**Kick-off: mobile disinfection fogging robot**

Our dealers ask for a robot that drives itself through schools, clinics and offices after hours and fills the rooms with a fine disinfectant mist that leaves desks dry. We build cleaning machines and will make 1,000 a year. Works cost is to stay under €3,000. No single production tool may cost more than €40,000, and final assembly has six people.

**Duty**
- It carries 16 litres of dilute chlorine- or peroxide-based disinfectant.
- Output is adjustable from 2 to 3 litres an hour and covers a circle 5 m across.
- It runs five hours on a charge, on 24 V, at a rated 150 W.
- The mist leaves at least 1.1 m above the floor, to clear desks and beds. Overall height stays under 1.5 m.

**Driving**
- It travels at 0.6 m/s, passes a 700 mm gap and can turn round in it.
- With a full load it climbs 8 degree ramps and crosses 10 mm door thresholds. Floors may be wet.
- It must stay put on the ramp when power fails, and stop before a stair.
- An emergency stop must halt wheels and mist even if one contact or relay has failed.

**Handling**
- Dry mass is at most 65 kg, for two people and a van ramp.
- The filling opening is no higher than 900 mm.
- People will grab it: a 40 N sideways tug at its highest point must neither break it nor tip it over.

**Charging dock (existing, not to be changed)**
- Three spring contacts press on the robot's front centre line, 164, 138 and 112 mm above the floor: plus, pilot and minus.
- An infrared beacon guides the robot in.

**Service**
- The operator cleans the mist generator weekly, without tools.
- A dealer changes the battery on site with hand tools, leaving the liquid system closed.

The designer's answer:

**What the ramp and the gap ask**

Full, I allow 55 kg of robot and 16 kg of liquid, 71 kg. On 8 degrees that pulls back with 71 × 9.81 × sin 8° = 97 N. Rolling resistance of 2% adds 14 N. To turn round in a 700 mm gap the plan should be round, with the driven axle through its centre, so I set a base 500 mm across. Two driven wheels behind a single caster would be simpler, but the nose would swing out.

With wheels in the middle and casters before and behind, a rigid axle fails at the foot of the ramp. The casters touch 185 mm ahead and 190 mm behind, and the front one rises 185 × tan 8° = 26 mm, so the floor falls away 13 mm under the axle. Each wheel therefore slides on two 12 mm guides, with 18 mm of drop and 15 mm of rise. Two springs of 1.28 N/mm, squeezed from 109 to 60 mm, press each wheel down with 125 N. With about 8 kg of wheel units, the pair presses with 329 N. The climb then needs a friction of 111/329 = 0.34, which a wet floor at 0.4 still gives.

Soft springs alone would leave the robot standing sideways on rear casters only 196 mm apart. A 12 mm bar under the floor ties both carriers, so they rise together and the 380 mm track carries the roll.

**Motor and brake**

Each 170 mm wheel needs 111 × 0.085 / 2 = 4.7 N m at 67 rpm. Geared motors with belts would do it, but they add brackets, bearings and assembly time to a €3,000 machine. A bought hub servo motor gives 5.5 N m continuously and 12 N m at peak, with bearings and tyre included. Its spring-applied brake holds 6 N m, so the pair holds 12 / 0.085 = 141 N against 97 N.

At a friction of 0.4 the tyres brake with 132 N, or 1.85 m/s². From 0.6 m/s that takes 97 mm, plus 30 mm for 50 ms of delay: 127 mm. The front stair sensors sit about 66 mm up and look 20 degrees down, so they see the floor some 180 mm ahead.

**Mist within 150 W**

Air nozzles throw far but need a compressor, with its noise and heat. A spinning disc throws coarser drops, which wet desks. I take a submerged ultrasonic atomizer with six discs, 96 W at full output. It makes a fine fog with little speed, so an 80 mm fan has to carry it.

The liquid could lie low, which helps stability, but battery and wheels fill the base, and a pump would then have to lift every litre. I put the tank's floor at 520 mm and let a valve feed the mist chamber below by gravity. The tank holds 18 litres for 16 of liquid. The mist climbs a 75 mm pipe through the tank's middle and up a mast to four mouths, one for each side of the room. Two sprung flaps under the fan keep fog from sinking back into the body.

Tank and chamber are HDPE and PP, the baffle is 316 stainless, and valve and fittings have FKM seals. Mast and head, which only mist reaches, are PVC and ABS. A dish round the filler and an overflow in the chamber both lead to a drip tray and from there to the floor, clear of the boards.

**A mast that people pull**

If the mast stood on the chamber's lid, every tug would work on 5 mm of PP and its gasket. Instead its foot screws into a socket on a steel yoke over the tank, and its O-ring only seals. At the weakest place, where the pipe is bored to 70.6 mm, 40 N acts 485 mm away: 19.4 N m over 8,900 mm³, or 2.2 MPa, where PVC yields at about 45.

A tug at an arm's tip would turn the mast in its thread, with 40 × 0.176 = 7 N m. So a 2.9 mm screw ties the foot's rim to the top panel, which can't turn in its recess: 7 / 0.055 = 127 N on 2.9 × 3 mm of ABS, or 15 MPa, against a yield of about 40. Its hole in the panel is drilled through the foot once the mast is tight.

**Skin and frame**

A mould for a body shell 500 mm wide and over 200 mm deep would break the tool limit. I vacuum-form skirts, rim, collar and both body halves from ABS, 3 mm in the finished wall, and rout their openings. That asks for draft, generous corners and a joggle routed to size where the halves meet. Injection moulding is kept for small, slender or detailed pieces: light arcs, sonar bezels, knob, vent door, stop cup and the head's two halves.

The frame is laser-cut steel: a 5 mm floor, a 3 mm deck and a 5 mm upper plate, with bent sheet between and above. It needs no dedicated tools, and its weight sits low. Between rim and collar a 43 mm slot lets the laser scanner look out. Four 12 mm posts bridge it. The two front ones stand inside the scanner's 270 degrees and hide about 3 degrees each; the rear ones and the main cable stand in its blind sector.

**Power and stopping**

With a 12 W computer the robot would take 156 W at full output. To steer by a flat scan a 6 W one is enough, which makes it 150 W. A 28 Ah pack would then end after four hours, so I take 49 cells of 5 Ah, seven in series and seven abreast. They stand on 152 × 152 mm in a case of 198 × 168 mm, which leaves room for the protection board. This 24 V, 35 Ah pack holds 840 Wh, of which I use 788. A converter steadies the supply of the mist unit, because the pack swings from 21 to 29.4 V. The emergency stop has two contacts, each dropping its own relay, and either relay cuts drive, brakes' feed and mist. Three nickel-plated brass strips, 15 mm high, meet the dock's contacts. They stay dead until the dock feeds their relay. Below them, two infrared receivers behind a dark window find the dock's beacon.

Cables rise in one trunk through grommets. Motor leads arch with slack for the suspension, and leads to the removable covers part at plugs.

**Building and cleaning it**

Assembly goes upward: running gear, battery and boards, deck and skirts, upper plate, chamber, tank and yoke, body, then mast. The base is wired while it is open.

For cleaning, the rear door, held by magnets, pulls off. Two thumb nuts free the hatch with its fan, and the atomizer lifts out through the same door. A pump drains chamber and tank through a coupling there. For the battery, seven screws free the rear skirt and two its stop; the pack then slides out to the rear.

**Against the brief**

- Gap: met. It is 505 mm across the sonar bezels, which leaves 97 mm a side.
- Heights: met. The mouths' lower edges are at 1,300 mm, the top at 1,335 mm and the filler lid at 803 mm.
- Load: volume met, 16 litres in an 18 litre tank. Resistance isn't shown: chlorine can pit the stainless baffle, screws and atomizer. They are to be soaked in the disinfectants, and what pits must change to PP or titanium.
- Output of 2 to 3 litres an hour, the 5 m circle and dry desks: to be tested.
- Five hours and 150 W: not shown yet. At 3 litres an hour it takes an estimated 156 - 6 = 150 W, and a new pack lasts (35 × 24 - 52) / 150 = 5.25 hours; at 2 litres it takes 117 W. The 5% to spare covers neither an error in the loads nor ageing, so the draw is to be measured and the five hours are to be timed. An eighth row of cells would give (40 × 24 - 52) / 150 = 6.05 hours, if the case takes it.
- Speed and ramp: met by calculation.
- 10 mm threshold: missed from rest on a wet floor. I estimate a friction of 0.56 to push the casters up, so there it needs a run of about 0.4 m/s. When it stalls at a sill, the controller is to back it off 0.1 m and speed it up to that, at 0.4² / 0.2 = 0.8 m/s². That run and dry floors are to be tested.
- Holding without power: met by calculation; it asks a friction of 97/329 = 0.29.
- Stairs: met ahead by calculation, on level floor with 127 mm against 180. On a wet 8 degree descent at full speed (132 - 97) / 71 = 0.5 m/s² would take about 0.4 m. So the controller is to slow it to 0.2 m/s before each ramp down on its map, and wherever it tilts downhill by more than 3 degrees. From that speed a stop even at a friction of 0.35 and (115 - 97) / 71 = 0.25 m/s² takes only 0.2² / (2 × 0.25) + 0.01 = 0.09 m. Scanner and sonars don't see behind, so reversing is limited to 0.3 m at 0.2 m/s.
- Emergency stop with one fault: met in the circuit, to be tested. With the tank drained, a hard stop may make the robot nod slightly.
- Dry mass: 55 kg by estimate, 54.5 kg of pieces and 0.5 kg of cables, to be weighed. The skin gives two people no hold, so two steel tubes are to come in the box, 30 × 2 mm and 1.1 m long; they aren't in the model yet. They pass fore and aft through the scanner's slot, 160 mm to each side of the middle, and carry the robot by its upper plate like a stretcher. A 3 mm rubber sleeve on their middle 340 mm keeps them off the collar. The tubes add 3 kg, so each hand lifts 58 × 9.81 / 4 = 142 N, which bends the tube with at most 142 × 0.32 = 45 N m over 1,150 mm³, or 39 MPa. The hands start only 0.27 m above the floor, and the lift is to be tested. The van ramp is open: we must ask our dealers for its slope and work out the push.
- Tug: the mast pipe and the screw that locks its foot hold by calculation. Head, cemented joints and yoke are to be tested. Tipping is to be tested: 40 × 1.335 = 53 N m against about 540 N × 0.13 m = 70 N m over the line from front caster to wheel. That is on level floor with the weight centred over the axle; where it really lies, and what an 8 degree ramp takes off, must be worked out before release.
- Dock contacts: heights met; docking is to be tested.
- Service: met, with no tools for the atomizer and nine screws for the battery, the liquid system staying closed.
- Tool limit, works cost and assembly by six people: not costed. Release needs quotes for tools and parts, and a time plan for assembly. Formed covers, laser-cut sheet and bought hub motors serve all three aims.

design.py (build123d, millimetres) builds the pieces and their assembly, and ends with product, the parts list, where each made piece names the folder of its shop programs. Its other words: bodies: what moves as one, the first standing still; joins: how the copies of a body hold; joints: a tree, each at 0 in the pose drawn; stops: copies that meet at the end of a range; loops: pins that close a linkage; rolls: how it runs on the floor; springs: their two ends; order: each copy with the way it comes from, and how far; show: about six seconds of the product at work; along: threaded on before the wire is fixed; carries: the load of its use; yearly: how many are made in a year; spec: the ratings, loads, sizes and flows of such a product; drives: what moves each axis; tools: tool points with their payload; harnesses: wires and cables with their ends, holds and runs, cut to length. Part 1 of 4:

FILE: design.py
"""Mobile disinfection fogger: sprung differential base, 16 litre tank, ultrasonic mist chamber and four-way head."""
import functools
import math

from build123d import *


# ---- Base skin. The front is -y, the robot's left is +x.
R_BASE = 250
SKIN = 3  # wall of the formed covers
SKIRT_Z0, SKIRT_Z1 = 62, 226
SEAM = 0.6
RING_H, RING_T, RING_GAP = 14, 3, 1  # light arcs; the gap at the rear is in degrees a side
RING_FOOT = 1.9
LOW_RING_Z, HIGH_RING_Z = 65, 357
R_GROOVE, NECK_TAPER = 243, 0.25
RIM_Z, R_RIM_IN, RIM_ROUND = 240, 220, 7
RIM_SCREW_R, RIM_SCREW_ANGLE = 232, 54
COLLAR_Z0, COLLAR_Z1, R_COLLAR_IN, COLLAR_DRAFT = 283, 377, 206, 1.4
HIGH_SCREW_Z, HIGH_SCREW_ANGLE = 218, 12
LOW_SCREW_Z, LOW_SCREW_ANGLE = 128, 22
SEAM_SCREW_Z, SEAM_SCREW_ANGLE = 146, 2.5
SONAR_Z, SONAR_D, SONAR_HOLE, SONAR_ANGLES = 317, 49, 45, (270, 0, 180)
STRIP_L, STRIP_H, STRIP_T, STRIP_ZS = 76, 15, 1.5, (164, 138, 112)
SLIT_L, SLIT_H, SLIT_T, SLIT_Z = 68, 10, 1, 91
POCKET_W, POCKET_H, POCKET_Z, POCKET_Y = 168, 84, 168, 208
POCKET_X, POCKET_ROWS = 57, (192, 154)
BREAKER_FACE, BREAKER_Z, TOGGLE_X = (47, 38), 150, -9
LAMP_D, LAMP_AT = 8, (-25, 199)

# ---- Body
BODY_Z0, SHOULDER_Z0, SHOULDER_Z1, BODY_SEAM_Z, BODY_Z1 = 371, 382, 488, 592, 803
BODY_HALF_W, BODY_HALF_D, BODY_DRAFT = 172, 186, 1.2  # at the top of the shoulder
FACET, FACET_ROUND, TOP_ROUND = 13, 9, 34
CREASE_FRONT_Z, CREASE_REAR_Z = 468, 452
JOGGLE_H, JOGGLE_PLAY = 12, 0.6
BODY_SCREW_Y, BODY_SCREW_Z = 158, 440
PANEL_W, PANEL_H, PANEL_Z, PANE_T = 136, 94, 531, 3
KNOB_D, KNOB_H, KNOB_GAP = 40, 13, 1.5
LEVEL_W, LEVEL_H, LEVEL_Z = 20, 128, 680
DOOR_W, DOOR_H, DOOR_Z = 160, 114, 517
BREATHER_D, BREATHER_AT = 6, (102, 466)
VENT_L, VENT_W, VENT_PITCH, VENT_COLUMN, VENT_ROWS = 43, 3.5, 7, 49, (13, 10, 13)
GRIP_W, GRIP_H, GRIP_V, DOOR_SLIT = 42, 18, 38, (150, 2)
GRIP_DEPTH, GRIP_LIP, GRIP_LIP_W, GRIP_WALL, GRIP_CORNER = 13, 3, 40, 2, 1.5
INSIDE_ROUND, SHUT_OFF = 1, 4  # of mouldings: inside corners, and the lean in degrees where core and cavity meet
STOP_Z, CUP_D, CUP_DEPTH = 417, 56, 18
TOP_W, TOP_FRONT_Y, TOP_CORNER, TOP_T, TOP_DROP = 272, -140, 25, 3, 50  # the rear edge drops by 50 degrees
GROOVE_W, GROOVE_DEPTH, GROOVE_PITCH = 3, 0.6, 12
BORDER_W, BORDER_GAP, BORDER_ROUND = 2, 4.5, 10
LID_GROOVE = 6  # the filler lid parts from the panel on the centre line, and then in this groove from the mast
RECESS_Z = 797
NOTCH_Y, NOTCH_Z = 155, 748
PLUG_D, PLUG_X, PLUG_Z, LOW_PLUG_AT = 16, -93, 770, (98, 515)

# ---- Mast and head
MAST_D, MAST_WALL = 75, 2.5
FOOT_D, FOOT_TOP_D, FOOT_H = 122, 98, 22
HEAD_Z, HEIGHT, HEAD_TURN = 1257, 1335, 30
MAST_L = HEAD_Z - BODY_Z1 - FOOT_H
MAST_LOCK_AT, MAST_LOCK_SEAT = (0, 55), 4.5  # a tapping screw through the foot's rim into the top panel
HEAD_FLANGE_D, HEAD_FLANGE_T, HUB_D, HUB_TOP = 102, 4, 84, 49
ARM_REACH, ARM_W, ARM_H, ARM_RISE, HEAD_WALL = 176, 44, 35, 15, 2.5

# ---- Fittings of the skin
SOCKET_D, SOCKET_HOLES, BUTTON_D, BUSH_D, BREAKER_HOLE, BREAKER_DEPTH, PLUG_HOLE = 24, 26, 19, 16, (44, 35), 33, 13
TAB_ARC, TAB_H, TAB_HOLE = (-7, 5), 20, 2.4
SONAR_BODY_D = 24
LEAD_HOLE, LEAD_ANGLE = 10.5, 72  # passes a two-pin JST SM or XH plug
COVER_HOLE = 5  # for M4, with room for the scatter of forming and welding
KNOB_HUB = 4
TAIL_SCREW_Z = 95
BRACKET_REACH, BRACKET_W, BRACKET_GAP = 21, 16, 0.42  # the gap is the rise of the curved shoulder over a flat bracket
FILLER_HOLE, MAST_HOLE, CUSHION_L, CUSHION_Y, LID_RING = 102, 92, 284, 7, (100.5, 70, 5)
STRAP_Y, STRAP_W, STRAP_TIP, YOKE_L, YOKE_D, TOP_SCREW_X = 24, 76, 100, 280, 120, 123
STRAP_PAD, STRAP_PAD_X, STRAP_LIFT = (30, 20, 4), 118, 3
STRAP_HOLE = 7  # on M5: the strap is set down on its pads, a millimetre either way
DOOR_T, FILTER_T, FILTER_PIN = 2.5, 3, (24.5, 20)
FRAME_OPENING, FRAME_T, MAGNET_D, MAGNET_T, MAGNET_AT = (143, 106), 1, 6, 1.5, (75.5, 45)
SPIGOT_L, FOOT_BORE, SEAL_BORE, SEAL_CORD, SEAL_ROOT, SEAL_GROOVE, SEAL_Z = 70, 58, 65, 3, 65.8, 4, -35
MAST_THREAD, MAST_THREAD_L, THREAD_RELIEF = (80, 2), 16, 4  # M80 x 2
MAST_SOCKET_D, MAST_FLANGE, MAST_SLEEVE, MAST_SCREW = 90, (118, 6), (85, 75.5, 13), 37.5
PIPE_BORE, RISER_SOCKET = 70.6, 48  # the pipes' ends are bored: as extruded they scatter too much for a seal or a cemented spigot
HEAD_SPIGOT, LEAD_IN = 25, (1, 3)
CLINCH = {4: (5.4, 7.9, 2), 5: (6.4, 8.7, 2), 6: (8.7, 11, 4)}  # hole, body, height
STANDOFF = {3: 4.2, 4: 7.1}
WASHER = {4: (9, 4.3, 0.8), 6: (12, 6.4, 1.6), 12: (24, 13, 2.5)}  # ISO 7089: outside, bore, thickness

# ---- Frame
SHEET, PLATE_T, FLOOR_T, UPPER_T, LINER_T = 2, 3, 5, 5, 2
FLOOR_Z, DECK_Z, UPPER_Z = 74, 234, 285  # undersides
FLOOR_TOP, DECK_TOP, UPPER_TOP = FLOOR_Z + FLOOR_T, DECK_Z + PLATE_T, UPPER_Z + UPPER_T
R_FLOOR, R_DECK, R_UPPER = 239, 242, 246
EDGE_BREAK = 0.3  # round the open holes and wheel openings, under the floor plate
UPRIGHT_R, UPRIGHT_W, UPRIGHT_FLANGE, UPRIGHT_HOLES = 226, 56, 30, ((-18, 15), (-18, -15))
POST_D, POST_X, POST_Y, PILLAR_D = 12, 188, 72, 10
TRUNK_AT, TRUNK_HOLE = (96, 172), 28  # the grommets pass a ten-way Micro-Fit plug
DRAIN_AT, DRAIN_D, DRAIN_WALL, DRAIN_Z = (-114, 97), 14, 1.5, 66

# ---- Running gear
TRACK, WHEEL_D, WHEEL_W, WHEEL_RIM_D, SPOKES = 380, 170, 46, 142, 5
AXLE_Z = WHEEL_D / 2
AXLE_D, AXLE_FLATS = 17, 14
CARRIER_X, CARRIER_W, CARRIER_L, CARRIER_H, SEAT_D, SEAT_DEPTH = 144, 36, 130, 70, 25, 4.5
CARRIER_Z = AXLE_Z + AXLE_FLATS / 2
CLAMP_L, CLAMP_H, CLAMP_GAP, CLAMP_HOLES, SADDLE_L = 48, 22, 0.3, (10, 16), 62
CLAMP_Z = CARRIER_Z - CLAMP_GAP - CLAMP_H
GUIDE_Y, GUIDE_D, GUIDE_PILOT, GUIDE_STUD, GUIDE_FLATS = 50, 12, (8, 4.5), 16, (10, 6)
SLEEVE_D, SLEEVE_L = 21, 57  # LM12LUU
CLIP, CLIP_GROOVE = (20, 1.2), (10, 1.25)  # DIN 6799 10
DROOP, BUMP = 18, 15  # the foot and the crest of an 8 degree ramp each ask 13
BUFFER_D, BUFFER_T, BUMP_TUBE = 26, 3, (17.5, 3)
CARRIER_STEP = FLOOR_TOP + BUFFER_T + DROOP - CARRIER_Z
# With their own weight the wheels press with 329 N, so they grip while they push the casters up a 10 mm step with the tank full.
SPRING_D, SPRING_WIRE, SPRING_COILS, SPRING_L, SPRING_FREE = 24, 2, 12, 60, 109  # 1.28 N/mm: 63 N as fitted, 40 to 82 over the travel
SPRING_Z = CARRIER_Z + CARRIER_H - SEAT_DEPTH + WASHER[12][2]
KEEPER_Z = SPRING_Z + SPRING_L
BAR_D, BAR_Y, BAR_Z, BAR_ARM_X, BAR_END_X, BAR_BEND, BAR_PLAY = 12, -75, 59, 118, 160, 18, 0.1  # anti-roll bar
BLOCK_W, BLOCK_L, BLOCK_SCREW, EYE_H, EYE_SLIDE = 16, 36, 12, 20, 3  # its bearings and eyes
BLOCK_X = BAR_ARM_X - BAR_BEND - BLOCK_W / 2  # the bends bear on the bearings' ends and locate the bar
CASTERS, CASTER_D, CASTER_W, TRAIL = ((0, -205), (98, 170), (-98, 170)), 60, 48, 20
CASTER_PLATE, CASTER_HOLES = 60, 44

# ---- Electrics
BATTERY, BATTERY_PAD, PAD_T, RUNNER, HEADROOM = (198, 168, 80), (40, 10), 3, (20, 160, 2), 1
BATTERY_STOP_W, BATTERY_STOP_Y, BATTERY_STOP_SCREW = 148, 195, (20, 212)
BRIDGE_X, BRIDGE_FOOT_X, BRIDGE_W, BRIDGE_SCREW = 100, 120, 164, (113, 70)
BATTERY_Z = FLOOR_TOP + SHEET + RUNNER[2]
BRIDGE_Z = BATTERY_Z + BATTERY[2] + HEADROOM
BOARD_T, BOARD_LIFT, BOARD_EDGE = 1.6, 10, 5
POWER_BOARD, POWER_AT = (180, 76), (0, 42)
TRUNK_PLUG, PLUG_PEGS = (68, 27.5), (3.85, 5.82)  # Micro-Fit 43045-1000
BASE_BOARD, BASE_AT = (140, 70), (0, -44)
MIST_BOARD, MIST_AT = (220, 68), (0, -127)
DOCK_BOARD, DOCK_Y, DOCK_SCREW_X, DOCK_EYE_X, VANE = (110, 22), -226, 37, 7, (17, 14, 3)
DRIVER, DRIVER_AT = (150, 97, 36), (0, -146)
COMPUTER, COMPUTER_AT = (140, 90, 36), (0, 150)
CONTACTOR, CONTACTOR_AT = (62, 40, 42), (-97, -146)
SPEAKER, SPEAKER_AT, SOUND_HOLE, SOUND_PITCH = (62, 40, 24), (97, -146), 7, 12
FUSE_BLOCK, FUSE_AT, FUSE_FLANGE, FUSE_PITCH = (104, 28, 24), (-14, 182), 3.5, 15
LIDAR_AT, LIDAR_W, LIDAR_Z, LIDAR_HOLES, LIDAR_SCREW = (0, -176), 60, 199, 44, (50, 20)
LIDAR_NECK, LIDAR_SEAL = 58, (76, 3)
# Cliff sensors: place, and bearing from straight ahead. The front pair sees the floor 180 ahead of the caster; a stop from 0.6 m/s takes 127,
# with 50 ms of delay and a friction of 0.4. The others see it 20 outside the tyres and 290 ahead of and behind the axle.
CLIFF_FRONT, CLIFF_SIDE, CLIFF_HOLES, CLIFF_TILT = (100, -192, -20), (185, -112, 15), 37, 70
CONVERTER, CONVERTER_AT = (94, 74, 32), (70, -150)

# ---- Mist unit
STAND_X, STAND_W, STAND_SCREW = 150, 280, (163, 120)
SHELF_Z, SHELF_Y0, SHELF_Y1, CRADLE_Z, LIP, LIP_SCREW = 430, -166, 152, 520, 22, 14
SHELF_SCREW_Y, CRADLE_SCREW_Y = 120, 100
HOOD_W, HOOD_T, HOOD_Y, HOOD_Z, HOOD_FOOT, HOOD_SCREW = 280, 1, -89.5, 504, 21, (130, -78)
HOOD_GROMMETS, HOOD_GROMMET_Z = (-50, 46, 102), 480
CHAMBER_W, CHAMBER_Y, CHAMBER_DEPTH, CHAMBER_WALL, CHAMBER_DRAFT, LID_W, LID_T, LID_SCREW = 200, 30, 127, 3, 3, 236, 5, 110
GASKET_T, LIMITER_D, SEAL_T, GUARD_T = 2, 8, 1, 1.6
LID_Z = SHELF_Z + CHAMBER_WALL + GASKET_T
FAN_AT, FAN_W, FAN_HOLES, DUCT_L = (0, 86), 80, 71.5, 20
HATCH, HATCH_LAP, HATCH_STUDS, HATCH_EAR = (100, 80), 6, ((61, 74), (-61, 98)), 18
HATCH_Z = LID_Z + LID_T + GASKET_T
DAMPER_Z, DAMPER_D, DAMPER_BORE, DAMPER_FLANGE, FLAP_HINGE, FLAP_OPEN = 433, 69, 66, 1, 2, 70
BUNG_AT, BUNG_D, ATOMIZER_CABLE, FLOAT_AT, INLET_AT = (-76, 114), 20, 5.2, (72, 48), (75, -24)
# The sill is 29 over the working level and 52 from the float: 8 degrees of tilt take 7 of that while it fills, and 25 if it then tilts the other way.
OVERFLOW_AT, OVERFLOW_ZS, TRAP_PIPE, TRAP_Z = (73, 100), (298, 400), (32, 2), 315
PUMP_AT, PUMP_HOLES, PUMP_W, PUMP_OUTLET, DIP_PIPE, DIP_Z, DIP_SEAT = (-82, 44), 50, 36, 46, (8, 1), 307.5, 14
VALVE_OUTLET, SENSOR_H = 14, 18
ATOMIZER, ATOMIZER_AT, ATOMIZER_TILT, NEST_W, NEST_T = (70, 130, 30), (0, 25), 40, 8, 8
ATOMIZER_Z = SHELF_Z - CHAMBER_DEPTH + CHAMBER_WALL
BAFFLE_X, BAFFLE_Z = 49, 420
RISER_TOP = 780
TRAY, TRAY_T = (288, 244, 16), 2
TANK, TANK_WALL, CHIMNEY_D = (297, 296, 255), 4, 80
FILLER_AT, FILLER_D, FILLER_H, FILLER_FLANGE, FILLER_PILOT, FILLER_BORE = (80, 95), 60, 17, 72, 56, 51
WELL, WELL_Y, WELL_BITE, SPILL_AT, SPILL_Z, FLUTE_W = (288, 107, 18), 94.5, 128, (-129, 90), 300, 24
GAUGE, GAUGE_Y, GAUGE_POST_W = (8, 120, 3), -169, 20
TANK_PORTS, PORT_D, PORT_H, PORT_PILOT = ((75, 40), (-75, 10)), 25, 10, 18
G14 = (13.16, 1.337)  # G1/4: diameter and pitch


# ======== Features that many pieces share ========
CUT = Mode.SUBTRACT
MIDDLE = ((0, 0),)


def tan(degrees):
    return math.tan(math.radians(degrees))


def polar(r, degrees):
    return r * math.cos(math.radians(degrees)), r * math.sin(math.radians(degrees))


def corners(x, y, about=(0, 0)):
    return [(about[0] + i * x, about[1] + j * y) for i, j in ((1, 1), (1, -1), (-1, -1), (-1, 1))]


def pair(x, y=0):
    return [(x, y), (-x, y)]


def mirrored(degrees):
    return degrees, -degrees, 180 + degrees, 180 - degrees


def radial(degrees, z, r=0):
    """A plane that faces outward at that bearing, with its y up."""
    return Plane((*polar(r, degrees), z), x_dir=(*polar(1, degrees + 90), 0), z_dir=(*polar(1, degrees), 0))


def rod(d, z0, z1, at=MIDDLE, on=Plane.XY, mode=Mode.ADD):
    """Round bosses or holes."""
    with BuildSketch(on.offset(z0)) as s:
        with Locations(*at):
            Circle(d / 2)
    extrude(s.sketch, z1 - z0, dir=on.z_dir, mode=mode)


def slab(w, h, z0, z1, at=MIDDLE, r=0, on=Plane.XY, mode=Mode.ADD):
    """Rectangular pads or pockets; with r at half the narrow side, slots."""
    with BuildSketch(on.offset(z0)) as s:
        with Locations(*at):
            if 2 * r == min(w, h):
                SlotOverall(max(w, h), 2 * r, rotation=0 if w > h else 90)
            elif r:
                RectangleRounded(w, h, r)
            else:
                Rectangle(w, h)
    extrude(s.sketch, z1 - z0, dir=on.z_dir, mode=mode)


def hexagon(af, z0, z1, mode=Mode.ADD):
    with BuildSketch(Plane.XY.offset(z0)) as s:
        RegularPolygon(af / 2, 6, major_radius=False)
    extrude(s.sketch, z1 - z0, dir=(0, 0, 1), mode=mode)


def drafted(w, h, r, z0, z1, degrees, at=(0, 0), on=Plane.XY, mode=Mode.ADD):
    """A rounded pad or pocket that is w by h at z0 and widens toward z1."""
    ends = []
    for z, more in ((z0, 0), (z1, abs(z1 - z0) * tan(degrees))):
        with BuildSketch(on.offset(z)) as s:
            with Locations(at):
                RectangleRounded(w + 2 * more, h + 2 * more, r + more)
        ends.append(s.sketch.face())
    loft(ends, ruled=True, mode=mode)


def profile(points, on=Plane.XZ):
    """A closed outline through (u, v) or (u, v, corner radius)."""
    with BuildSketch(on) as s:
        Polygon(*[p[:2] for p in points], align=None)
        for u, v, r in (p for p in points if len(p) == 3):
            fillet(s.vertices().sort_by_distance((u, v, 0))[0], r)
    return s.sketch


def turned(points, start=0, arc=360, mode=Mode.ADD):
    """Revolves an outline of (radius, z) about z."""
    revolve(profile(points, Plane.XZ.rotated((0, 0, start))), Axis.Z, arc, mode=mode)


def folded(points, width, t, r=None, y=0):
    """Bent sheet, width along y. The points (x, z) run along one face, and the metal lies to their left."""
    r, p = r or t, [Vector(*q) for q in points]
    ways = [(b - a).normalized() for a, b in zip(p, p[1:])]
    near, far = [], []
    for q, a, b in zip(p, [ways[0], *ways], [*ways, ways[-1]]):
        across, turn = q + Vector(-a.Y - b.Y, a.X + b.X) * (t / (1 + a.dot(b))), a.cross(b).Z
        radii = ((), ()) if abs(turn) < 1e-6 else ((r + t,), (r,)) if turn > 0 else ((r,), (r + t,))
        near.append((q.X, q.Y, *radii[0]))
        far.append((across.X, across.Y, *radii[1]))
    extrude(profile(near + far[::-1], Plane.XZ.offset(width / 2 - y)), width, dir=(0, 1, 0))


# ======== Skin of the base ========
FRONT, REAR = radial(270, 0), radial(90, 0)
SKIRT_SCREWS = [(a, z) for angle, z in ((HIGH_SCREW_ANGLE, HIGH_SCREW_Z), (LOW_SCREW_ANGLE, LOW_SCREW_Z)) for a in mirrored(angle)]
RIM_SCREWS = [polar(RIM_SCREW_R, a) for a in mirrored(RIM_SCREW_ANGLE)]
POCKET_FACE = REAR.offset(POCKET_Y)
TOP_SCREWS = corners(TOP_SCREW_X, STRAP_Y)
SOCKETS, BUTTONS = pair(POCKET_X, POCKET_ROWS[1]), [(0, POCKET_ROWS[0]), (-POCKET_X, POCKET_ROWS[0])]
SOCKET_SCREWS = [p for s in SOCKETS for p in corners(SOCKET_HOLES / 2, SOCKET_HOLES / 2, s)]
BREAKER_AT, USB_AT = (0, BREAKER_Z), (POCKET_X, POCKET_ROWS[0])
SEAM_SCREWS = [radial(a, SEAM_SCREW_Z, R_BASE) for a in (SEAM_SCREW_ANGLE, 180 - SEAM_SCREW_ANGLE)]


def lead_plane(rear, ring_z):
    """Where the lead of an LED strip passes through the floor of its groove."""
    return radial(LEAD_ANGLE if rear else -LEAD_ANGLE, ring_z + RING_H / 2, R_GROOVE)


def skirt_line(inset, z0, z1):
    """The skirt's section from the bottom up: lip, light groove and wall."""
    ledge = LOW_RING_Z + RING_H - 0.5 + 0.75 * inset
    return [(R_GROOVE - inset, z0), (R_GROOVE - inset, ledge, 2 + inset), (R_BASE - inset, ledge + 2, SKIN + 1.5 - inset), (R_BASE - inset, z1)]


def pocket_plug(more):
    """The connector pocket in the rear skirt."""
    with BuildPart() as p:
        drafted(POCKET_W + 2 * more, POCKET_H + 2 * more, 5 + more, POCKET_Y - more, R_BASE + 2, 5, (0, POCKET_Z), REAR)
        fillet(p.faces().sort_by(Axis.Y)[0].edges(), 1 + more)
    return p.part


def skirt_form(inset, rear, z0=SKIRT_Z0, z1=SKIRT_Z1):
    """Half of the skirt as a solid, so far inside its outer face."""
    with BuildPart() as p:
        turned([(0, z0), *skirt_line(inset, z0, z1), (0, z1)], 0 if rear else 180, 180)
        if rear:
            add(pocket_plug(inset), mode=CUT)
            fillet(p.edges(Select.NEW), SKIN + 1 - inset)
    return p.part


def skirt_shell(rear):
    with BuildPart() as p:
        add(skirt_form(0, rear))
        add(skirt_form(SKIN, rear), mode=CUT)
        slab(3 * R_BASE, SEAM, 0, RIM_Z, mode=CUT)
        for angle, z in SKIRT_SCREWS:
            rod(COVER_HOLE, R_GROOVE, R_BASE + 1, on=radial(angle, z), mode=CUT)
        rod(LEAD_HOLE, -5, 1, on=lead_plane(rear, LOW_RING_Z), mode=CUT)
    return p.part


def make_front_skirt():
    with BuildPart() as p:
        add(skirt_shell(False))
        rod(4.5, R_GROOVE, R_BASE + 1, [(0, z) for z in STRIP_ZS], FRONT, CUT)
        slab(SLIT_L - 6, SLIT_H - 4, R_GROOVE, R_BASE + 1, [(0, SLIT_Z)], SLIT_H / 2 - 2, FRONT, CUT)
    return p.part


def make_rear_skirt():
    with BuildPart() as p:
        add(skirt_shell(True))
        rod(SOCKET_D + 0.4, -SKIN - 1, 1, SOCKETS, POCKET_FACE, CUT)  # LP24 panel cut-out
        rod(3.4, -SKIN - 1, 1, SOCKET_SCREWS, POCKET_FACE, CUT)
        rod(BUTTON_D + 0.2, -SKIN - 1, 1, BUTTONS, POCKET_FACE, CUT)
        rod(BUSH_D + 0.2, -SKIN - 1, 1, [USB_AT], POCKET_FACE, CUT)
        rod(LAMP_D + 0.2, -SKIN - 1, 1, [LAMP_AT], POCKET_FACE, CUT)
        slab(*BREAKER_HOLE, -SKIN - 1, 1, [BREAKER_AT], 4.5, POCKET_FACE, CUT)
        rod(COVER_HOLE, R_GROOVE, R_BASE + 1, [(0, TAIL_SCREW_Z)], REAR, CUT)
        for seat in SEAM_SCREWS:
            rod(3.4, -SKIN - 1, 1, on=seat, mode=CUT)
    return p.part


def make_seam_tab():
    """Cemented inside the front skirt; a screw draws the rear skirt flush onto it"""
    with BuildPart() as p:
        turned(corners(SKIN / 2, TAB_H / 2, (R_BASE - 1.5 * SKIN, 0)), TAB_ARC[0], TAB_ARC[1] - TAB_ARC[0])
        rod(TAB_HOLE, R_GROOVE, R_BASE, on=radial(SEAM_SCREW_ANGLE, 0), mode=CUT)
    return p.part


def rim_line(inset, z0):
    return [(R_BASE - inset + (RIM_Z - z0) * tan(3), z0), (R_BASE - inset + inset * tan(3), RIM_Z - inset, RIM_ROUND - inset)]


def make_base_rim():
    z0 = SKIRT_Z1 + SEAM
    with BuildPart() as p:
        turned([*rim_line(0, z0), (R_RIM_IN, RIM_Z), (R_RIM_IN, RIM_Z - SKIN), *rim_line(SKIN, z0)[::-1]])
        rod(3.4, DECK_Z, RIM_Z, RIM_SCREWS, mode=CUT)
    return p.part


def collar_radius(z):
    return R_BASE + (HIGH_RING_Z - z) * tan(COLLAR_DRAFT) - 0.5


def collar_line(inset, z0):
    """The collar's section from the bottom up: wall, ledge for the light ring, neck."""
    ledge = HIGH_RING_Z + 1 - 0.74 * inset
    return [(collar_radius(z0) - inset, z0), (collar_radius(ledge) - inset, ledge - 2, SKIN + 1.5 - inset), (R_GROOVE + NECK_TAPER - inset, ledge, 2 + inset),
            (R_GROOVE - NECK_TAPER - inset, COLLAR_Z1 - inset, SKIN + 2 - inset)]


def make_collar():
    with BuildPart() as p:
        turned([*collar_line(0, COLLAR_Z0), (R_COLLAR_IN, COLLAR_Z1), (R_COLLAR_IN, COLLAR_Z1 - SKIN), *collar_line(SKIN, COLLAR_Z0)[::-1]], 45)
        for angle in SONAR_ANGLES:
            rod(SONAR_HOLE, R_GROOVE - 5, R_BASE + 5, on=radial(angle, SONAR_Z), mode=CUT)
        rod(5.5, COLLAR_Z1 - SKIN, COLLAR_Z1, pillar_places(), mode=CUT)
        rod(LEAD_HOLE, -5, 1, on=lead_plane(False, HIGH_RING_Z), mode=CUT)
    return p.part


FRONT_ARC, REAR_ARC = 179.8, 90 - RING_GAP


def make_light_arc(arc):
    """Part of a light ring, about the +x axis. Its foot passes the LED strip and is cemented to the floor of the groove."""
    h, inside, draft = RING_H / 2 - 0.05, R_BASE - RING_T, RING_H * tan(1)
    with BuildPart() as p:
        turned([(R_GROOVE, -h), (R_BASE, -h), (R_BASE - draft, h), (inside + draft, h), (inside, RING_FOOT - h), (R_GROOVE, RING_FOOT - h)], -arc / 2, arc)
    return p.part


def curved_slot(length, height, t):
    """A round-ended strip that lies on the front of the skirt."""
    turned(corners(t / 2, height, (R_BASE + t / 2, 0)), 250, 40)
    slab(length, height, R_GROOVE, R_BASE + 5, r=height / 2, on=FRONT, mode=Mode.INTERSECT)


def make_charging_strip():
    with BuildPart() as p:
        curved_slot(STRIP_L, STRIP_H, STRIP_T)
        rod(4, R_GROOVE, R_BASE + 5, on=FRONT, mode=CUT)  # for a flush M4 clinch stud
    return p.part


def make_dock_window():
    with BuildPart() as p:
        curved_slot(SLIT_L, SLIT_H, SLIT_T)
    return p.part


def make_sonar_bezel():
    """A horn that ends in the seat of the transducer; z points outward from the collar's face."""
    r, seat = SONAR_HOLE / 2 - 0.1, SONAR_BODY_D / 2
    with BuildPart() as p:
        turned([(SONAR_D / 2, 0), (SONAR_D / 2 - 0.05, 1.5, 0.7), (r - 1.8, 1.5, 0.8), (r - 2, -3, INSIDE_ROUND), (seat + 0.15, -8), (seat, -16), (seat + 1.8, -16),
                (seat + 2, -9.3, INSIDE_ROUND), (r - 0.1, -4.3, INSIDE_ROUND + 2), (r, 0)])
    return p.part


# ======== Body ========
def half_sizes(z, inset=0):
    less = (z - SHOULDER_Z1) * tan(BODY_DRAFT) + inset
    return BODY_HALF_W - less, BODY_HALF_D - less


def wall_plane(side, z):
    """The front (-1) or rear (1) face of the body at that height, with y up and z outward."""
    return Plane((0, side * half_sizes(z)[1], z), x_dir=(-side, 0, 0), z_dir=(0, side, tan(BODY_DRAFT)))


def plan_points(z, inset):
    """Start, middle and end of the eight roundings beside the corner facets, counter-clockwise."""
    (a, b), cut, r = half_sizes(z, inset), FACET - inset * (2 - math.sqrt(2)), FACET_ROUND - inset
    back = cut + r * tan(22.5)
    quarter = [(x + polar(r, t)[0], y + polar(r, t)[1]) for x, y, first in ((a - r, b - back, 0), (a - back, b - r, 45)) for t in (first, first + 22.5, first + 45)]
    half = quarter + [(-x, y) for x, y in quarter[::-1]]
    return [Vector(x, y, z) for x, y in half + [(-x, -y) for x, y in half]]


def plan_wire(z, inset, sags=(0, 0)):
    """The body's outline at z. sags: how far the crease hangs down on the rear and the front face."""
    points, edges = plan_points(z, inset), []
    for k in range(8):
        a, b = points[3 * k + 2], points[(3 * k + 3) % 24]
        edges.append(Edge.make_three_point_arc(*points[3 * k:3 * k + 3]))
        if sag := {1: sags[0], 5: sags[1]}.get(k):
            down = Vector(0, math.copysign(sag * tan(BODY_DRAFT), a.Y), -sag)
            edges.append(Edge.make_bezier(*[a + (b - a) * (i / 10) + down * (0 < i < 10) for i in range(11)]))
        else:
            edges.append(Edge.make_line(a, b))
    return Wire(edges)


def ring_wire(z, inset):
    """The round foot of the shoulder, divided like the outline above it."""
    bearings = [math.degrees(math.atan2(p.Y, p.X)) % 360 for k, p in enumerate(plan_points(SHOULDER_Z1, 0)) if k % 3 != 1]
    spans = zip(bearings, bearings[1:] + [bearings[0] + 360])
    return Wire([Edge.make_three_point_arc(*[(*polar(R_BASE - inset, t), z) for t in (a, (a + b) / 2, b)]) for a, b in spans])


@functools.cache
def lower_form(inset, past=0):
    """Shoulder and lower body as a solid, so far inside the outer face; it ends in the joggle that locates the upper body."""
    drop, step = inset / 3, SKIN + 0.4  # the joggle slopes, which leaves a small V at the seam
    sags = (SHOULDER_Z1 - CREASE_REAR_Z, SHOULDER_Z1 - CREASE_FRONT_Z)
    return Solid.make_loft([ring_wire(BODY_Z0 - past, inset - past / 25), ring_wire(SHOULDER_Z0 - 3 - drop / 2, inset + 0.3), ring_wire(SHOULDER_Z0 + 2 - 1.2 * drop, 0.92 * inset + 1.7),
                            plan_wire(SHOULDER_Z1 - drop, inset, sags),
                            plan_wire(BODY_SEAM_Z - 3.2 - inset * 0.4, inset), plan_wire(BODY_SEAM_Z + 0.4 - inset * 0.4, inset + step), plan_wire(BODY_SEAM_Z + JOGGLE_H + past, inset + step)], ruled=True)


def on_shoulder(start, way):
    """The plane that touches the shoulder where a line from inside comes out."""
    point, normal = max(lower_form(0).find_intersection_points(Axis(start, way)), key=lambda hit: hit[0].dot(Vector(way)))
    return Plane(point, x_dir=Vector(0, 0, 1).cross(normal), z_dir=normal)


@functools.cache
def body_screw_planes():
    return [on_shoulder((0, y, BODY_SCREW_Z), (x, 0, 0)) for x, y in corners(1, BODY_SCREW_Y)]


@functools.cache
def stop_plane():
    return on_shoulder((0, 0, STOP_Z), (0, 1, 0))


def bracket_places():
    """Under each body screw, on the collar's flange, with x outward."""
    inner = [s.offset(-SKIN - BRACKET_GAP) for s in body_screw_planes()]
    return [Plane((s.origin.X, s.origin.Y, COLLAR_Z1), x_dir=(s.z_dir.X, s.z_dir.Y, 0), z_dir=(0, 0, 1)).location for s in inner]


def pillar_places():
    return [tuple((place * Pos(-BRACKET_REACH, 0)).position)[:2] for place in bracket_places()]


def joggle_plan():
    """The joggle is routed to this outline, since the tool forms only its inner face."""
    return plan_wire(BODY_SEAM_Z + JOGGLE_H + 1, SKIN + JOGGLE_PLAY)


LOW_PLUG_SEAT = Plane(Pos(LOW_PLUG_AT[0], 0) * wall_plane(1, LOW_PLUG_AT[1]).location)


def make_lower_body():
    with BuildPart() as p:
        add(lower_form(0))
        add(lower_form(SKIN, 1), mode=CUT)
        extrude(Face(plan_wire(BODY_SEAM_Z + JOGGLE_H + 1, -SKIN), [joggle_plan()]), JOGGLE_H + 1, dir=(0, 0, -1), mode=CUT)
        slab(PANEL_W - 24, PANEL_H - 24, BODY_HALF_D - 10, BODY_HALF_D + 5, [(0, PANEL_Z)], 6, FRONT, CUT)
        slab(DOOR_W + SEAM, DOOR_H + SEAM, BODY_HALF_D - 10, BODY_HALF_D + 5, [(0, DOOR_Z)], 4, REAR, CUT)
        rod(BREATHER_D, BODY_HALF_D - 10, BODY_HALF_D + 5, [BREATHER_AT], REAR, CUT)
        rod(PLUG_HOLE, -SKIN - 1, 1, on=LOW_PLUG_SEAT, mode=CUT)
        rod(CUP_D + 0.2, -10, 5, on=stop_plane(), mode=CUT)
        for seat in body_screw_planes():
            rod(COVER_HOLE, -6, 2, on=seat, mode=CUT)
    return p.part


def top_recess(more):
    """The seat of the top panel, which steps down into the finger notch at the rear."""
    floor, wall, ledge, lean = RECESS_Z - more, NOTCH_Y - more, NOTCH_Z - more, (RECESS_Z - NOTCH_Z) * tan(2)
    with BuildPart() as p:
        drafted(TOP_W + 1 + 2 * (more - lean), 400, TOP_CORNER - lean + more, ledge, BODY_Z1 + 10, 2, (0, TOP_FRONT_Y - 0.5 + lean - more + 200))
        extrude(profile([(-200, floor), (wall, floor, SKIN + 3 - more), (wall + lean, ledge, 3 + more), (300, ledge), (300, 700), (-200, 700)], Plane.YZ), 200, both=True, mode=CUT)
        fillet([e for e in p.edges() if max(v.Z for v in e.vertices()) < floor + 0.1 and e.center().Y < 240 and (abs(e.center().X) > 100 or e.center().Y < 0)], 0.8 + more)
    return p.part


@functools.cache
def upper_form(inset, past=0):
    """The upper body as a solid, so far inside the outer face, with the seat of the top panel and the finger notch."""
    with BuildPart() as p:
        for z in (BODY_SEAM_Z - past, BODY_Z1 - inset):
            with BuildSketch(Plane.XY.offset(z)):
                Rectangle(*[2 * v for v in half_sizes(z, inset)])
        loft(ruled=True)
        fillet(p.edges().group_by(Axis.Z)[-1].filter_by(Axis.X), TOP_ROUND - inset)
        sides = [p.faces().sort_by(Axis.X)[k] for k in (0, -1)]
        chamfer([e for f in sides for e in f.edges() if e.center().Z > BODY_SEAM_Z + 1], FACET - inset * (2 - math.sqrt(2)))
        fillet([e for e in p.edges() if abs((e % 0.5).X) < 0.1 and e.center().Z > BODY_SEAM_Z + 1], FACET_ROUND - inset)
        add(top_recess(inset), mode=CUT)
        fillet(p.edges(Select.NEW), SKIN + 0.8 - inset)
    return p.part


PLUG_SEAT = Plane((PLUG_X, NOTCH_Y + (RECESS_Z - PLUG_Z) * tan(2), PLUG_Z), x_dir=(-1, 0, 0), z_dir=(0, 1, tan(2)))


def make_upper_body():
    with BuildPart() as p:
        add(upper_form(0))
        add(upper_form(SKIN, 1), mode=CUT)
        rod(PLUG_HOLE, -SKIN - 1, 1, on=PLUG_SEAT, mode=CUT)
        rod(FILLER_HOLE, RECESS_Z - SKIN - 1, BODY_Z1, [FILLER_AT], mode=CUT)  # 18 of finger room round the cap, all of it over the filler well
        rod(MAST_HOLE, RECESS_Z - SKIN - 1, BODY_Z1, mode=CUT)
        rod(COVER_HOLE, RECESS_Z - SKIN - 1, BODY_Z1, TOP_SCREWS, mode=CUT)
        slab(LEVEL_W - 10, LEVEL_H - 10, BODY_HALF_D - 12, BODY_HALF_D, [(0, LEVEL_Z)], LEVEL_W / 2 - 5, FRONT, CUT)
    return p.part


PATTERN = TOP_W / 2 - 12, TOP_FRONT_Y + 14, half_sizes(BODY_Z1)[1] - TOP_ROUND - 6  # half width, front and rear of the grooved field
BORDER = 2 * (PATTERN[0] + BORDER_GAP), PATTERN[2] - PATTERN[1] + 2 * BORDER_GAP, BORDER_ROUND, (0, (PATTERN[1] + PATTERN[2]) / 2)


def top_grooves():
    """The ends of the diagonal grooves of the top panel."""
    (x1, y0, y1), clear = PATTERN, FOOT_D / 2 + 4
    lines = []
    for k in range(-14, 15):
        rise = k * GROOVE_PITCH * math.sqrt(2)
        stops = [max(-x1, y0 - rise), min(x1, y1 - rise)]
        if abs(k * GROOVE_PITCH) < clear:
            half = math.sqrt((clear ** 2 - (k * GROOVE_PITCH) ** 2) / 2)
            stops[1:1] = [-rise / 2 - half, -rise / 2 + half]
        lines += [((-a, a + rise), (-b, b + rise)) for a, b in zip(stops[::2], stops[1::2]) if b - a > 8]
    return lines


def lid_outline(more):
    """The rear left corner of the top, so far beyond the middle of the filler lid's seam."""
    rise, far = (LID_GROOVE * GROOVE_PITCH - more) * math.sqrt(2), BODY_HALF_D
    knee = PATTERN[0] - more * tan(22.5)
    return [(-more, far), (-more, rise + more), (knee, rise - knee), (far, rise - knee), (far, far)]


def top_blank(lid):
    """The top panel or the filler lid as cut and bent; its underside lies on z = 0."""
    knee, r = half_sizes(BODY_Z1)[1] - TOP_ROUND, TOP_ROUND - TOP_T
    apex = knee + r * tan(TOP_DROP / 2)
    run, fall = polar(r * tan(TOP_DROP / 2) + 5, TOP_DROP)
    with BuildPart() as strip:
        folded([(TOP_FRONT_Y, 0), (apex, 0), (apex + run, -fall)], TOP_W, TOP_T, r)
    with BuildPart() as p:
        add(strip.part, rotation=(0, 0, 90))
        fillet(p.edges().filter_by(Axis.Z).group_by(Axis.Y)[0], TOP_CORNER)
        slab(4, 60, -20, TOP_T, pair(TOP_W / 2, knee + 28), mode=CUT)
        extrude(profile(lid_outline(-SEAM / 2 if lid else SEAM / 2), Plane.XY), TOP_ROUND, both=True, mode=Mode.INTERSECT if lid else CUT)
    return p.part


def make_top_panel(lid=False):
    """The mast's foot keeps the panel on. The filler lid lies loose beside it, and a finger in the notch lifts it off."""
    w, d, r, middle = BORDER
    with BuildPart() as p:
        add(top_blank(lid))
        rod(MAST_HOLE, 0, TOP_T, mode=CUT)
        rod(TAB_HOLE, 0, TOP_T, [MAST_LOCK_AT], mode=CUT)  # drilled through the mast's foot
        with BuildSketch(Plane.XY.offset(TOP_T)):
            with Locations(middle):
                RectangleRounded(w + BORDER_W, d + BORDER_W, r + BORDER_W / 2)
                RectangleRounded(w - BORDER_W, d - BORDER_W, r - BORDER_W / 2, mode=CUT)
            for a, b in top_grooves():
                with Locations((Vector(a) + Vector(b)) / 2):
                    SlotCenterToCenter(math.dist(a, b), GROOVE_W, rotation=-45)
        extrude(amount=-GROOVE_DEPTH, mode=CUT)
    return p.part


def make_lid_ring():
    """Cemented under the filler lid, which it locates in the opening"""
    return make_ring(*LID_RING[:2], 0, LID_RING[2])


def make_top_cushion():  # keeps panel and lid quiet and is no seal
    with BuildPart() as p:
        slab(TOP_W - 4, CUSHION_L, 0, BODY_Z1 - TOP_T - RECESS_Z, [(0, CUSHION_Y)], TOP_CORNER)
        rod(FILLER_HOLE, 0, 5, [FILLER_AT], mode=CUT)
        rod(MAST_HOLE, 0, 5, mode=CUT)
        rod(10, 0, 5, [*TOP_SCREWS, MAST_LOCK_AT], mode=CUT)
    return p.part


def make_front_panel():
    with BuildPart() as p:
        slab(PANEL_W, PANEL_H, 0, PANE_T, r=7)
        rod(7.2, 0, PANE_T, mode=CUT)  # for the encoder's M7 bush
    return p.part


def make_level_window():
    with BuildPart() as p:
        slab(LEVEL_W, LEVEL_H, 0, PANE_T, r=LEVEL_W / 2)
    return p.part


def make_knob():
    r, roof = KNOB_D / 2, KNOB_H - 2
    with BuildPart() as p:
        turned([(r, 0), (r - 0.6, KNOB_H, 3), (0, KNOB_H), (0, roof), (2.96, roof), (3, KNOB_HUB), (4.2, KNOB_HUB), (4.3, roof), (r - 2.5, roof, 1), (r - 2, 0)])
        extrude(profile([(1.52, KNOB_HUB), (3.1, KNOB_HUB), (3.1, roof + 1), (1.45, roof + 1)]), 2.7, both=True)  # flat of a 6 mm D shaft
        extrude(profile([(-0.6, KNOB_HUB), (0.6, KNOB_HUB), (0.5, roof), (-0.5, roof)]), 5, both=True, mode=CUT)  # a steel ring closes this slit
    return p.part


def make_knob_ring():
    with BuildPart() as p:
        turned([(4.2, KNOB_HUB), (4.6, KNOB_HUB), (4.6, KNOB_HUB + 3), (4.23, KNOB_HUB + 3)])
    return p.part


def vent_places():
    return [((k - 1) * VENT_COLUMN, 11 - DOOR_H / 2 + j * VENT_PITCH) for k, rows in enumerate(VENT_ROWS) for j in range(rows)]


GRIP_AT = (0, GRIP_V + GRIP_LIP / 2)


def lip_core():
    """The room behind the grip's lip, which the mould's core forms through the back of the pocket."""
    edge = GRIP_V + GRIP_H / 2
    with BuildPart() as p:
        drafted(GRIP_LIP_W, 2 * GRIP_LIP, GRIP_CORNER, -DOOR_T, -GRIP_DEPTH - GRIP_WALL - 1, SHUT_OFF, (0, edge))
        fillet(p.edges().group_by(Axis.Z)[-1], INSIDE_ROUND)
        split(bisect_by=Plane((0, edge, -DOOR_T), z_dir=(0, 1, -tan(SHUT_OFF))))
    return p.part


def make_vent_door():
    """Its outer face lies on z = 0. Four magnets hold it on the frame with about 8 N, and a finger hooked behind the grip's lip pulls it off."""
    with BuildPart() as p:
        slab(DOOR_W, DOOR_H, -DOOR_T, 0, r=4)
        slab(VENT_L, VENT_W, -DOOR_T, 0, vent_places(), mode=CUT)
        slab(DOOR_SLIT[0], 2 * DOOR_SLIT[1], -DOOR_T, 0, [(0, -DOOR_H / 2)], mode=CUT)
        drafted(GRIP_W + 2 * GRIP_WALL, GRIP_H + GRIP_LIP + 2 * GRIP_WALL, GRIP_CORNER + GRIP_WALL, -GRIP_DEPTH - GRIP_WALL, -DOOR_T / 2, 1, GRIP_AT)
        fillet(p.edges(Select.NEW), INSIDE_ROUND)
        fillet(p.edges().group_by(Axis.Z)[0], INSIDE_ROUND + GRIP_WALL)
        drafted(GRIP_W, GRIP_H, GRIP_CORNER, -GRIP_DEPTH, 0, 1, (0, GRIP_V), mode=CUT)
        fillet(p.edges(Select.LAST).group_by(Axis.Z)[0], INSIDE_ROUND)
        add(lip_core(), mode=CUT)
        rod(MAGNET_D + 0.2, -DOOR_T, MAGNET_T - SKIN, corners(*MAGNET_AT), mode=CUT)
        with Locations(*[(*at, -DOOR_T) for at in corners(*FILTER_PIN)]):  # pins for the filter
            Cone(1.7, 1.8, FILTER_T + 2, align=(Align.CENTER, Align.CENTER, Align.MAX))
    return p.part


def make_door_frame():
    """Bonded behind the opening: the door's seat, and the keeper of its magnets"""
    with BuildPart() as p:
        slab(DOOR_W + 20, DOOR_H + 20, 0, FRAME_T, r=6)
        slab(*FRAME_OPENING, 0, FRAME_T, r=4, mode=CUT)
    return p.part


def make_air_filter():
    with BuildPart() as p:
        slab(FRAME_OPENING[0] - 2, FRAME_OPENING[1] - 2, -FILTER_T, 0, r=4)
        slab(GRIP_W + 7, 2 * GRIP_H + 7, -FILTER_T, 0, [(0, GRIP_V + GRIP_H / 2)], 4, mode=CUT)
        rod(3, -FILTER_T, 0, corners(*FILTER_PIN), mode=CUT)
    return p.part


def make_stop_cup():
    """z points outward from the shoulder. The hole is the 22.3 of IEC 60947-5-1."""
    r, floor = CUP_D / 2, -CUP_DEPTH
    with BuildPart() as p:
        turned([(r + 2.5, 0), (r + 2.45, 1.5, 0.7), (r - 2, 1.5, 1.2), (r - 2.2, -4), (r - 6, floor + 2, 2), (11.15, floor + 2), (11.15, floor), (r - 4.5, floor, 3), (r - 0.1, -4.3), (r, 0)])
    return p.part


# ======== Mast and head ========
def foot_line():
    """The mast foot's outside from the bottom up; z = 0 is screwed down on the socket."""
    low, high, screw = PIPE_BORE / 2 - 0.15, PIPE_BORE / 2 - 0.05, MAST_THREAD[0] / 2
    return [(low - 1, -SPIGOT_L), (low, -SPIGOT_L + 3), (low, -MAST_THREAD_L), (screw - 1.2, -MAST_THREAD_L), (screw, 1.2 - MAST_THREAD_L), (screw, 0), (FOOT_D / 2, 0),
            (FOOT_D / 2, 4), (FOOT_TOP_D / 2, FOOT_H, 6), (high, FOOT_H), (high, FOOT_H + HEAD_SPIGOT - 1), (high - 1, FOOT_H + HEAD_SPIGOT)]


def make_mast_foot():
    """Six turns of thread hold the mast. They draw the O-ring into the riser, where it is squeezed by a fifth and only seals."""
    with BuildPart() as p:
        turned([(FOOT_BORE / 2, -SPIGOT_L), *foot_line(), (FOOT_BORE / 2, FOOT_H + HEAD_SPIGOT)])
        turned(corners(3, SEAL_GROOVE / 2, (SEAL_ROOT / 2 + 3, SEAL_Z)), mode=CUT)  # O-ring groove
        turned(corners(1.5, THREAD_RELIEF / 2, (MAST_THREAD[0] / 2, -THREAD_RELIEF / 2)), mode=CUT)  # thread relief
        rod(3.4, 0, MAST_LOCK_SEAT, [MAST_LOCK_AT], mode=CUT)
        rod(7, MAST_LOCK_SEAT, FOOT_H, [MAST_LOCK_AT], mode=CUT)  # for the lock screw's head
    return p.part


def socket_line():
    """The mast socket's outside from the bottom up; z = 0 lies on the mast plate."""
    (sleeve, _, deep), (flange, t), top = MAST_SLEEVE, MAST_FLANGE, BODY_Z1 - YOKE_TOP
    return [(sleeve / 2 - 1, -deep), (sleeve / 2, 1 - deep), (sleeve / 2, 0), (flange / 2, 0), (flange / 2, t), (MAST_SOCKET_D / 2, t), (MAST_SOCKET_D / 2, top - 1), (MAST_SOCKET_D / 2 - 1, top)]


def make_mast_socket():
    """It takes the mast's loads into the steel yoke, and its sleeve steadies the top of the riser"""
    r, screw, low, top = MAST_SLEEVE[1] / 2, MAST_THREAD[0] / 2, -MAST_SLEEVE[2], BODY_Z1 - YOKE_TOP
    with BuildPart() as p:
        turned([*socket_line(), (screw, top), (screw, THREAD_RELIEF), (screw + 0.25, THREAD_RELIEF), (screw + 0.25, 0), (r, 0), (r, low + LEAD_IN[1]), (r + LEAD_IN[0], low)])
        rod(4.5, 0, MAST_FLANGE[1], MAST_SCREWS, mode=CUT)
    return p.part


def make_pipe(length, d=MAST_D, wall=MAST_WALL):
    with BuildPart() as p:
        rod(d, 0, length)
        rod(d - 2 * wall, 0, length, mode=CUT)
    return p.part

def make_mast():
    with BuildPart() as p:
        add(make_pipe(MAST_L))
        for z in (0, MAST_L - HEAD_SPIGOT - 1):
            rod(PIPE_BORE, z, z + HEAD_SPIGOT + 1, mode=CUT)
    return p.part


def arm_plane():
    """The top edge of a mouth, with z out along the arm and y up. The head's z = 0 is the top of the mast."""
    return Plane((ARM_REACH, 0, HEIGHT - HEAD_Z), x_dir=(0, 1, 0), z_dir=(1, 0, tan(ARM_RISE)))


def roof_height(r, below=0):
    return HEIGHT - HEAD_Z - (ARM_REACH - r) * tan(ARM_RISE) - below / math.cos(math.radians(ARM_RISE))


def above_roof(below):
    """All that lies over the arms' top faces, lowered by so much."""
    far = ARM_REACH + 80
    vee = [(0, roof_height(0, below)), (far, roof_height(far, below)), (far, 200), (-far, 200), (-far, roof_height(far, below))]
    with BuildPart() as p:
        extrude(profile(vee), far, both=True)
        extrude(profile(vee, Plane.YZ), far, both=True, mode=Mode.INTERSECT)
    return p.part


def arms(inset, past=0):
    """The four arms as solids, with 1 degree of draft on their sides."""
    top, floor = ARM_W / 2 - inset + past * tan(1), ARM_W / 2 - inset - (ARM_H - inset) * tan(1)
    with BuildPart() as arm:
        extrude(profile([(top, past), (-top, past), (-floor, inset - ARM_H, 4 - inset), (floor, inset - ARM_H, 4 - inset)], arm_plane().offset(past)), ARM_REACH - 20 + 2 * past, dir=-arm_plane().z_dir)
    return [Rot(0, 0, 90 * k) * arm.part for k in range(4)]


def hub_radius(z, inset=0):
    return HUB_D / 2 - inset + (z - 40) * tan(1)


def head_room():
    """The way of the mist through the head's lower half."""
    bore = PIPE_BORE / 2 - HEAD_WALL - 0.1
    with BuildPart() as p:
        turned([(0, -HEAD_SPIGOT), (bore - 0.3, -HEAD_SPIGOT), (bore, HEAD_FLANGE_T - 0.5), (hub_radius(HEAD_FLANGE_T - 0.5, HEAD_WALL), HEAD_FLANGE_T - 0.5), (hub_radius(60, HEAD_WALL), 60), (0, 60)], 45)
        add(arms(HEAD_WALL, 1))
    return p.part


def make_head_trough():
    spigot = PIPE_BORE / 2 - 0.03
    with BuildPart() as p:
        turned([(0, -HEAD_SPIGOT), (spigot - 0.25, -HEAD_SPIGOT), (spigot, 0), (hub_radius(0), 0), (hub_radius(55), 55), (0, 55)], 45)
        add(arms(0))
        add(head_room(), mode=CUT)
        add(above_roof(HEAD_WALL), mode=CUT)
    return p.part


def make_head_roof():
    crown = HUB_D / 2 - 3
    with BuildPart() as p:
        rod(HUB_D, 20, 55, on=Plane.XY.rotated((0, 0, 45)))
        add(arms(0))
        add(above_roof(0), mode=CUT)
        turned([(0, 20), (crown + 1, 20), (crown, HUB_TOP, 4), (0, HUB_TOP)], 45)
        add(above_roof(HEAD_WALL), mode=Mode.INTERSECT)
        slab(2 * ARM_REACH - 0.2, 2 * ARM_REACH - 0.2, 0, HEIGHT, mode=Mode.INTERSECT)
        turned([(0, 20), (crown + 1 - HEAD_WALL, 20), (crown - HEAD_WALL, HUB_TOP - HEAD_WALL, 1.5), (0, HUB_TOP - HEAD_WALL)], 45, mode=CUT)
    return p.part


def make_head_flange():
    """A drip ring between mast and head."""
    with BuildPart() as p:
        rod(HEAD_FLANGE_D, 0, HEAD_FLANGE_T)
        rod(MAST_D + 0.2, 0, HEAD_FLANGE_T, mode=CUT)
    return p.part


# ======== Frame ========
SIDES = [Rot(0, 0, 0), Rot(0, 0, 180)]
UPRIGHTS = [Rot(0, 0, 45 + 90 * k) * Pos(UPRIGHT_R, 0) for k in range(4)]
UPRIGHT_SCREWS = [tuple((u * Pos(*hole)).position)[:2] for u in UPRIGHTS for hole in UPRIGHT_HOLES]
GUIDES, POSTS = corners(CARRIER_X, GUIDE_Y), corners(POST_X, POST_Y)
CASTER_SCREWS = [p for c in CASTERS for p in corners(CASTER_HOLES / 2, CASTER_HOLES / 2, c)]
BRIDGE_SCREWS, STAND_SCREWS, LIDAR_SCREWS = corners(*BRIDGE_SCREW), corners(*STAND_SCREW), corners(*LIDAR_SCREW, LIDAR_AT)
LID_SCREWS = [p for x, y in ((LID_SCREW, LID_SCREW), (LID_SCREW, LID_SCREW // 3), (LID_SCREW // 3, LID_SCREW)) for p in corners(x, y, (0, CHAMBER_Y))]
FAN_SCREWS = corners(FAN_HOLES / 2, FAN_HOLES / 2, FAN_AT)


def lugs(size, at=(0, 0)):
    """The screw holes in the flanges of a bought box."""
    return corners(size[0] / 2 - 5, size[1] / 2 - 12, at) if size[1] > 50 else [(at[0] + x, at[1]) for x, _ in pair(size[0] / 2 - 5)]


def board_holes(size, at=(0, 0)):
    x, y = size[0] / 2 - BOARD_EDGE, size[1] / 2 - BOARD_EDGE
    return corners(x, y, at) + [at]


BAR_BLOCKS, BAR_SCREWS = pair(BLOCK_X, BAR_Y), corners(BLOCK_X, BLOCK_SCREW, (0, BAR_Y))
SOUND_HOLES = [SPEAKER_AT] + [(SPEAKER_AT[0] + x, SPEAKER_AT[1] + y) for x, y in (polar(SOUND_PITCH, 60 * k) for k in range(6))]
CLIFF_REAR = (CLIFF_SIDE[0], -CLIFF_SIDE[1], 180 - CLIFF_SIDE[2])
CLIFF_SEATS = [Pos(s * x, y, FLOOR_Z) * Rot(0, 0, s * bearing) for x, y, bearing in (CLIFF_FRONT, CLIFF_SIDE, CLIFF_REAR) for s in (1, -1)]
CLIFFS, CLIFF_SCREWS = ([tuple((seat * Pos(*at)).position)[:2] for seat in CLIFF_SEATS for at in holes] for holes in (MIDDLE, pair(CLIFF_HOLES / 2)))
UNIT_SCREWS = pair(*BATTERY_STOP_SCREW) + lugs(DRIVER, DRIVER_AT) + [(x, y + u) for size, (x, y) in ((CONTACTOR, CONTACTOR_AT), (SPEAKER, SPEAKER_AT)) for u, _ in lugs(size)]
BRIDGE_STANDOFFS = board_holes(POWER_BOARD, POWER_AT) + board_holes(BASE_BOARD, BASE_AT)


def make_floor_plate():
    with BuildPart() as p:
        rod(2 * R_FLOOR, 0, FLOOR_T)
        slab(WHEEL_W + 10, WHEEL_D + 10, 0, FLOOR_T, pair(TRACK / 2), 8, mode=CUT)
        slab(70, SADDLE_L + 8, 0, FLOOR_T, pair(CARRIER_X - 3), 5, mode=CUT)
        slab(2 * BAR_D, 48, 0, FLOOR_T, pair(BAR_ARM_X, -24), 5, mode=CUT)
        rod(26, 0, FLOOR_T, [polar(R_FLOOR, s * LEAD_ANGLE) for s in (1, -1)], mode=CUT)
        rod(DRAIN_D + 2, 0, FLOOR_T, [DRAIN_AT], mode=CUT)
        rod(GUIDE_PILOT[0], 0, FLOOR_T, pair(CARRIER_X, -GUIDE_Y), mode=CUT)  # reamed: they locate the front guides
        rod(GUIDE_PILOT[0] + 0.5, 0, FLOOR_T, pair(CARRIER_X, GUIDE_Y), mode=CUT)  # the carrier lines the rear guide up before its nut is tightened
        rod(14, 0, FLOOR_T, CLIFFS, mode=CUT)
        rod(SOUND_HOLE, 0, FLOOR_T, SOUND_HOLES, mode=CUT)  # the speaker faces down on them
        rod(6.6, 0, FLOOR_T, UPRIGHT_SCREWS + CASTER_SCREWS, mode=CUT)
        rod(4, 0, FLOOR_T, BRIDGE_SCREWS + UNIT_SCREWS + BAR_SCREWS, mode=CUT)
        rod(3, 0, FLOOR_T, CLIFF_SCREWS, mode=CUT)
    return p.part


def make_upright():
    with BuildPart() as p:
        folded([(-UPRIGHT_FLANGE, FLOOR_TOP), (0, FLOOR_TOP), (0, DECK_Z), (-UPRIGHT_FLANGE, DECK_Z)], UPRIGHT_W, SHEET)
        rod(CLINCH[6][0], FLOOR_TOP, DECK_Z, UPRIGHT_HOLES, mode=CUT)
    return p.part


def make_deck():
    with BuildPart() as p:
        rod(2 * R_DECK, 0, PLATE_T)
        slab(LIDAR_W + 3, LIDAR_W + 3, 0, PLATE_T, [LIDAR_AT], 6, mode=CUT)
        slab(190, 160, 0, PLATE_T, r=15, mode=CUT)  # a hand reaches the plugs here until the liner is on
        rod(TRUNK_HOLE, 0, PLATE_T, [TRUNK_AT], mode=CUT)
        rod(DRAIN_D + 2, 0, PLATE_T, [DRAIN_AT], mode=CUT)
        rod(6.6, 0, PLATE_T, UPRIGHT_SCREWS + GUIDES + POSTS, mode=CUT)
        rod(4.5, 0, PLATE_T, LIDAR_SCREWS, mode=CUT)
        rod(4, 0, PLATE_T, lugs(FUSE_BLOCK, FUSE_AT), mode=CUT)
        rod(3, 0, PLATE_T, RIM_SCREWS, mode=CUT)
    return p.part


def make_lower_liner():
    with BuildPart() as p:
        rod(2 * R_RIM_IN - 1, 0, LINER_T)
        slab(LIDAR_W + 3, LIDAR_W + 3, 0, LINER_T, [LIDAR_AT], 6, mode=CUT)
        rod(TRUNK_HOLE + 7, 0, LINER_T, [TRUNK_AT], mode=CUT)
        rod(DRAIN_D + 2, 0, LINER_T, [DRAIN_AT], mode=CUT)
        rod(POST_D + 1, 0, LINER_T, UPRIGHT_SCREWS + GUIDES + POSTS, mode=CUT)
        rod(9, 0, LINER_T, LIDAR_SCREWS, mode=CUT)
    return p.part


def make_lidar_seal():
    """Closed-cell foam, stuck on the liner and stretched round the lidar's neck: what settles in the slot can't run into the base."""
    with BuildPart() as p:
        slab(LIDAR_SEAL[0], LIDAR_SEAL[0], 0, LIDAR_SEAL[1], r=14)
        rod(LIDAR_NECK - 0.5, 0, LIDAR_SEAL[1], mode=CUT)
    return p.part


def make_upper_plate():
    with BuildPart() as p:
        rod(2 * R_UPPER, 0, UPPER_T)
        slab(190, 140, 0, UPPER_T, [(0, CHAMBER_Y)], 15, mode=CUT)
        rod(TRUNK_HOLE, 0, UPPER_T, [TRUNK_AT], mode=CUT)
        rod(DRAIN_D + 2, 0, UPPER_T, [DRAIN_AT], mode=CUT)
        rod(6.6, 0, UPPER_T, POSTS, mode=CUT)
        rod(5.5, 0, UPPER_T, pillar_places(), mode=CUT)
        rod(5, 0, UPPER_T, STAND_SCREWS, mode=CUT)
        rod(4, 0, UPPER_T, lugs(CONVERTER, CONVERTER_AT), mode=CUT)
    return p.part
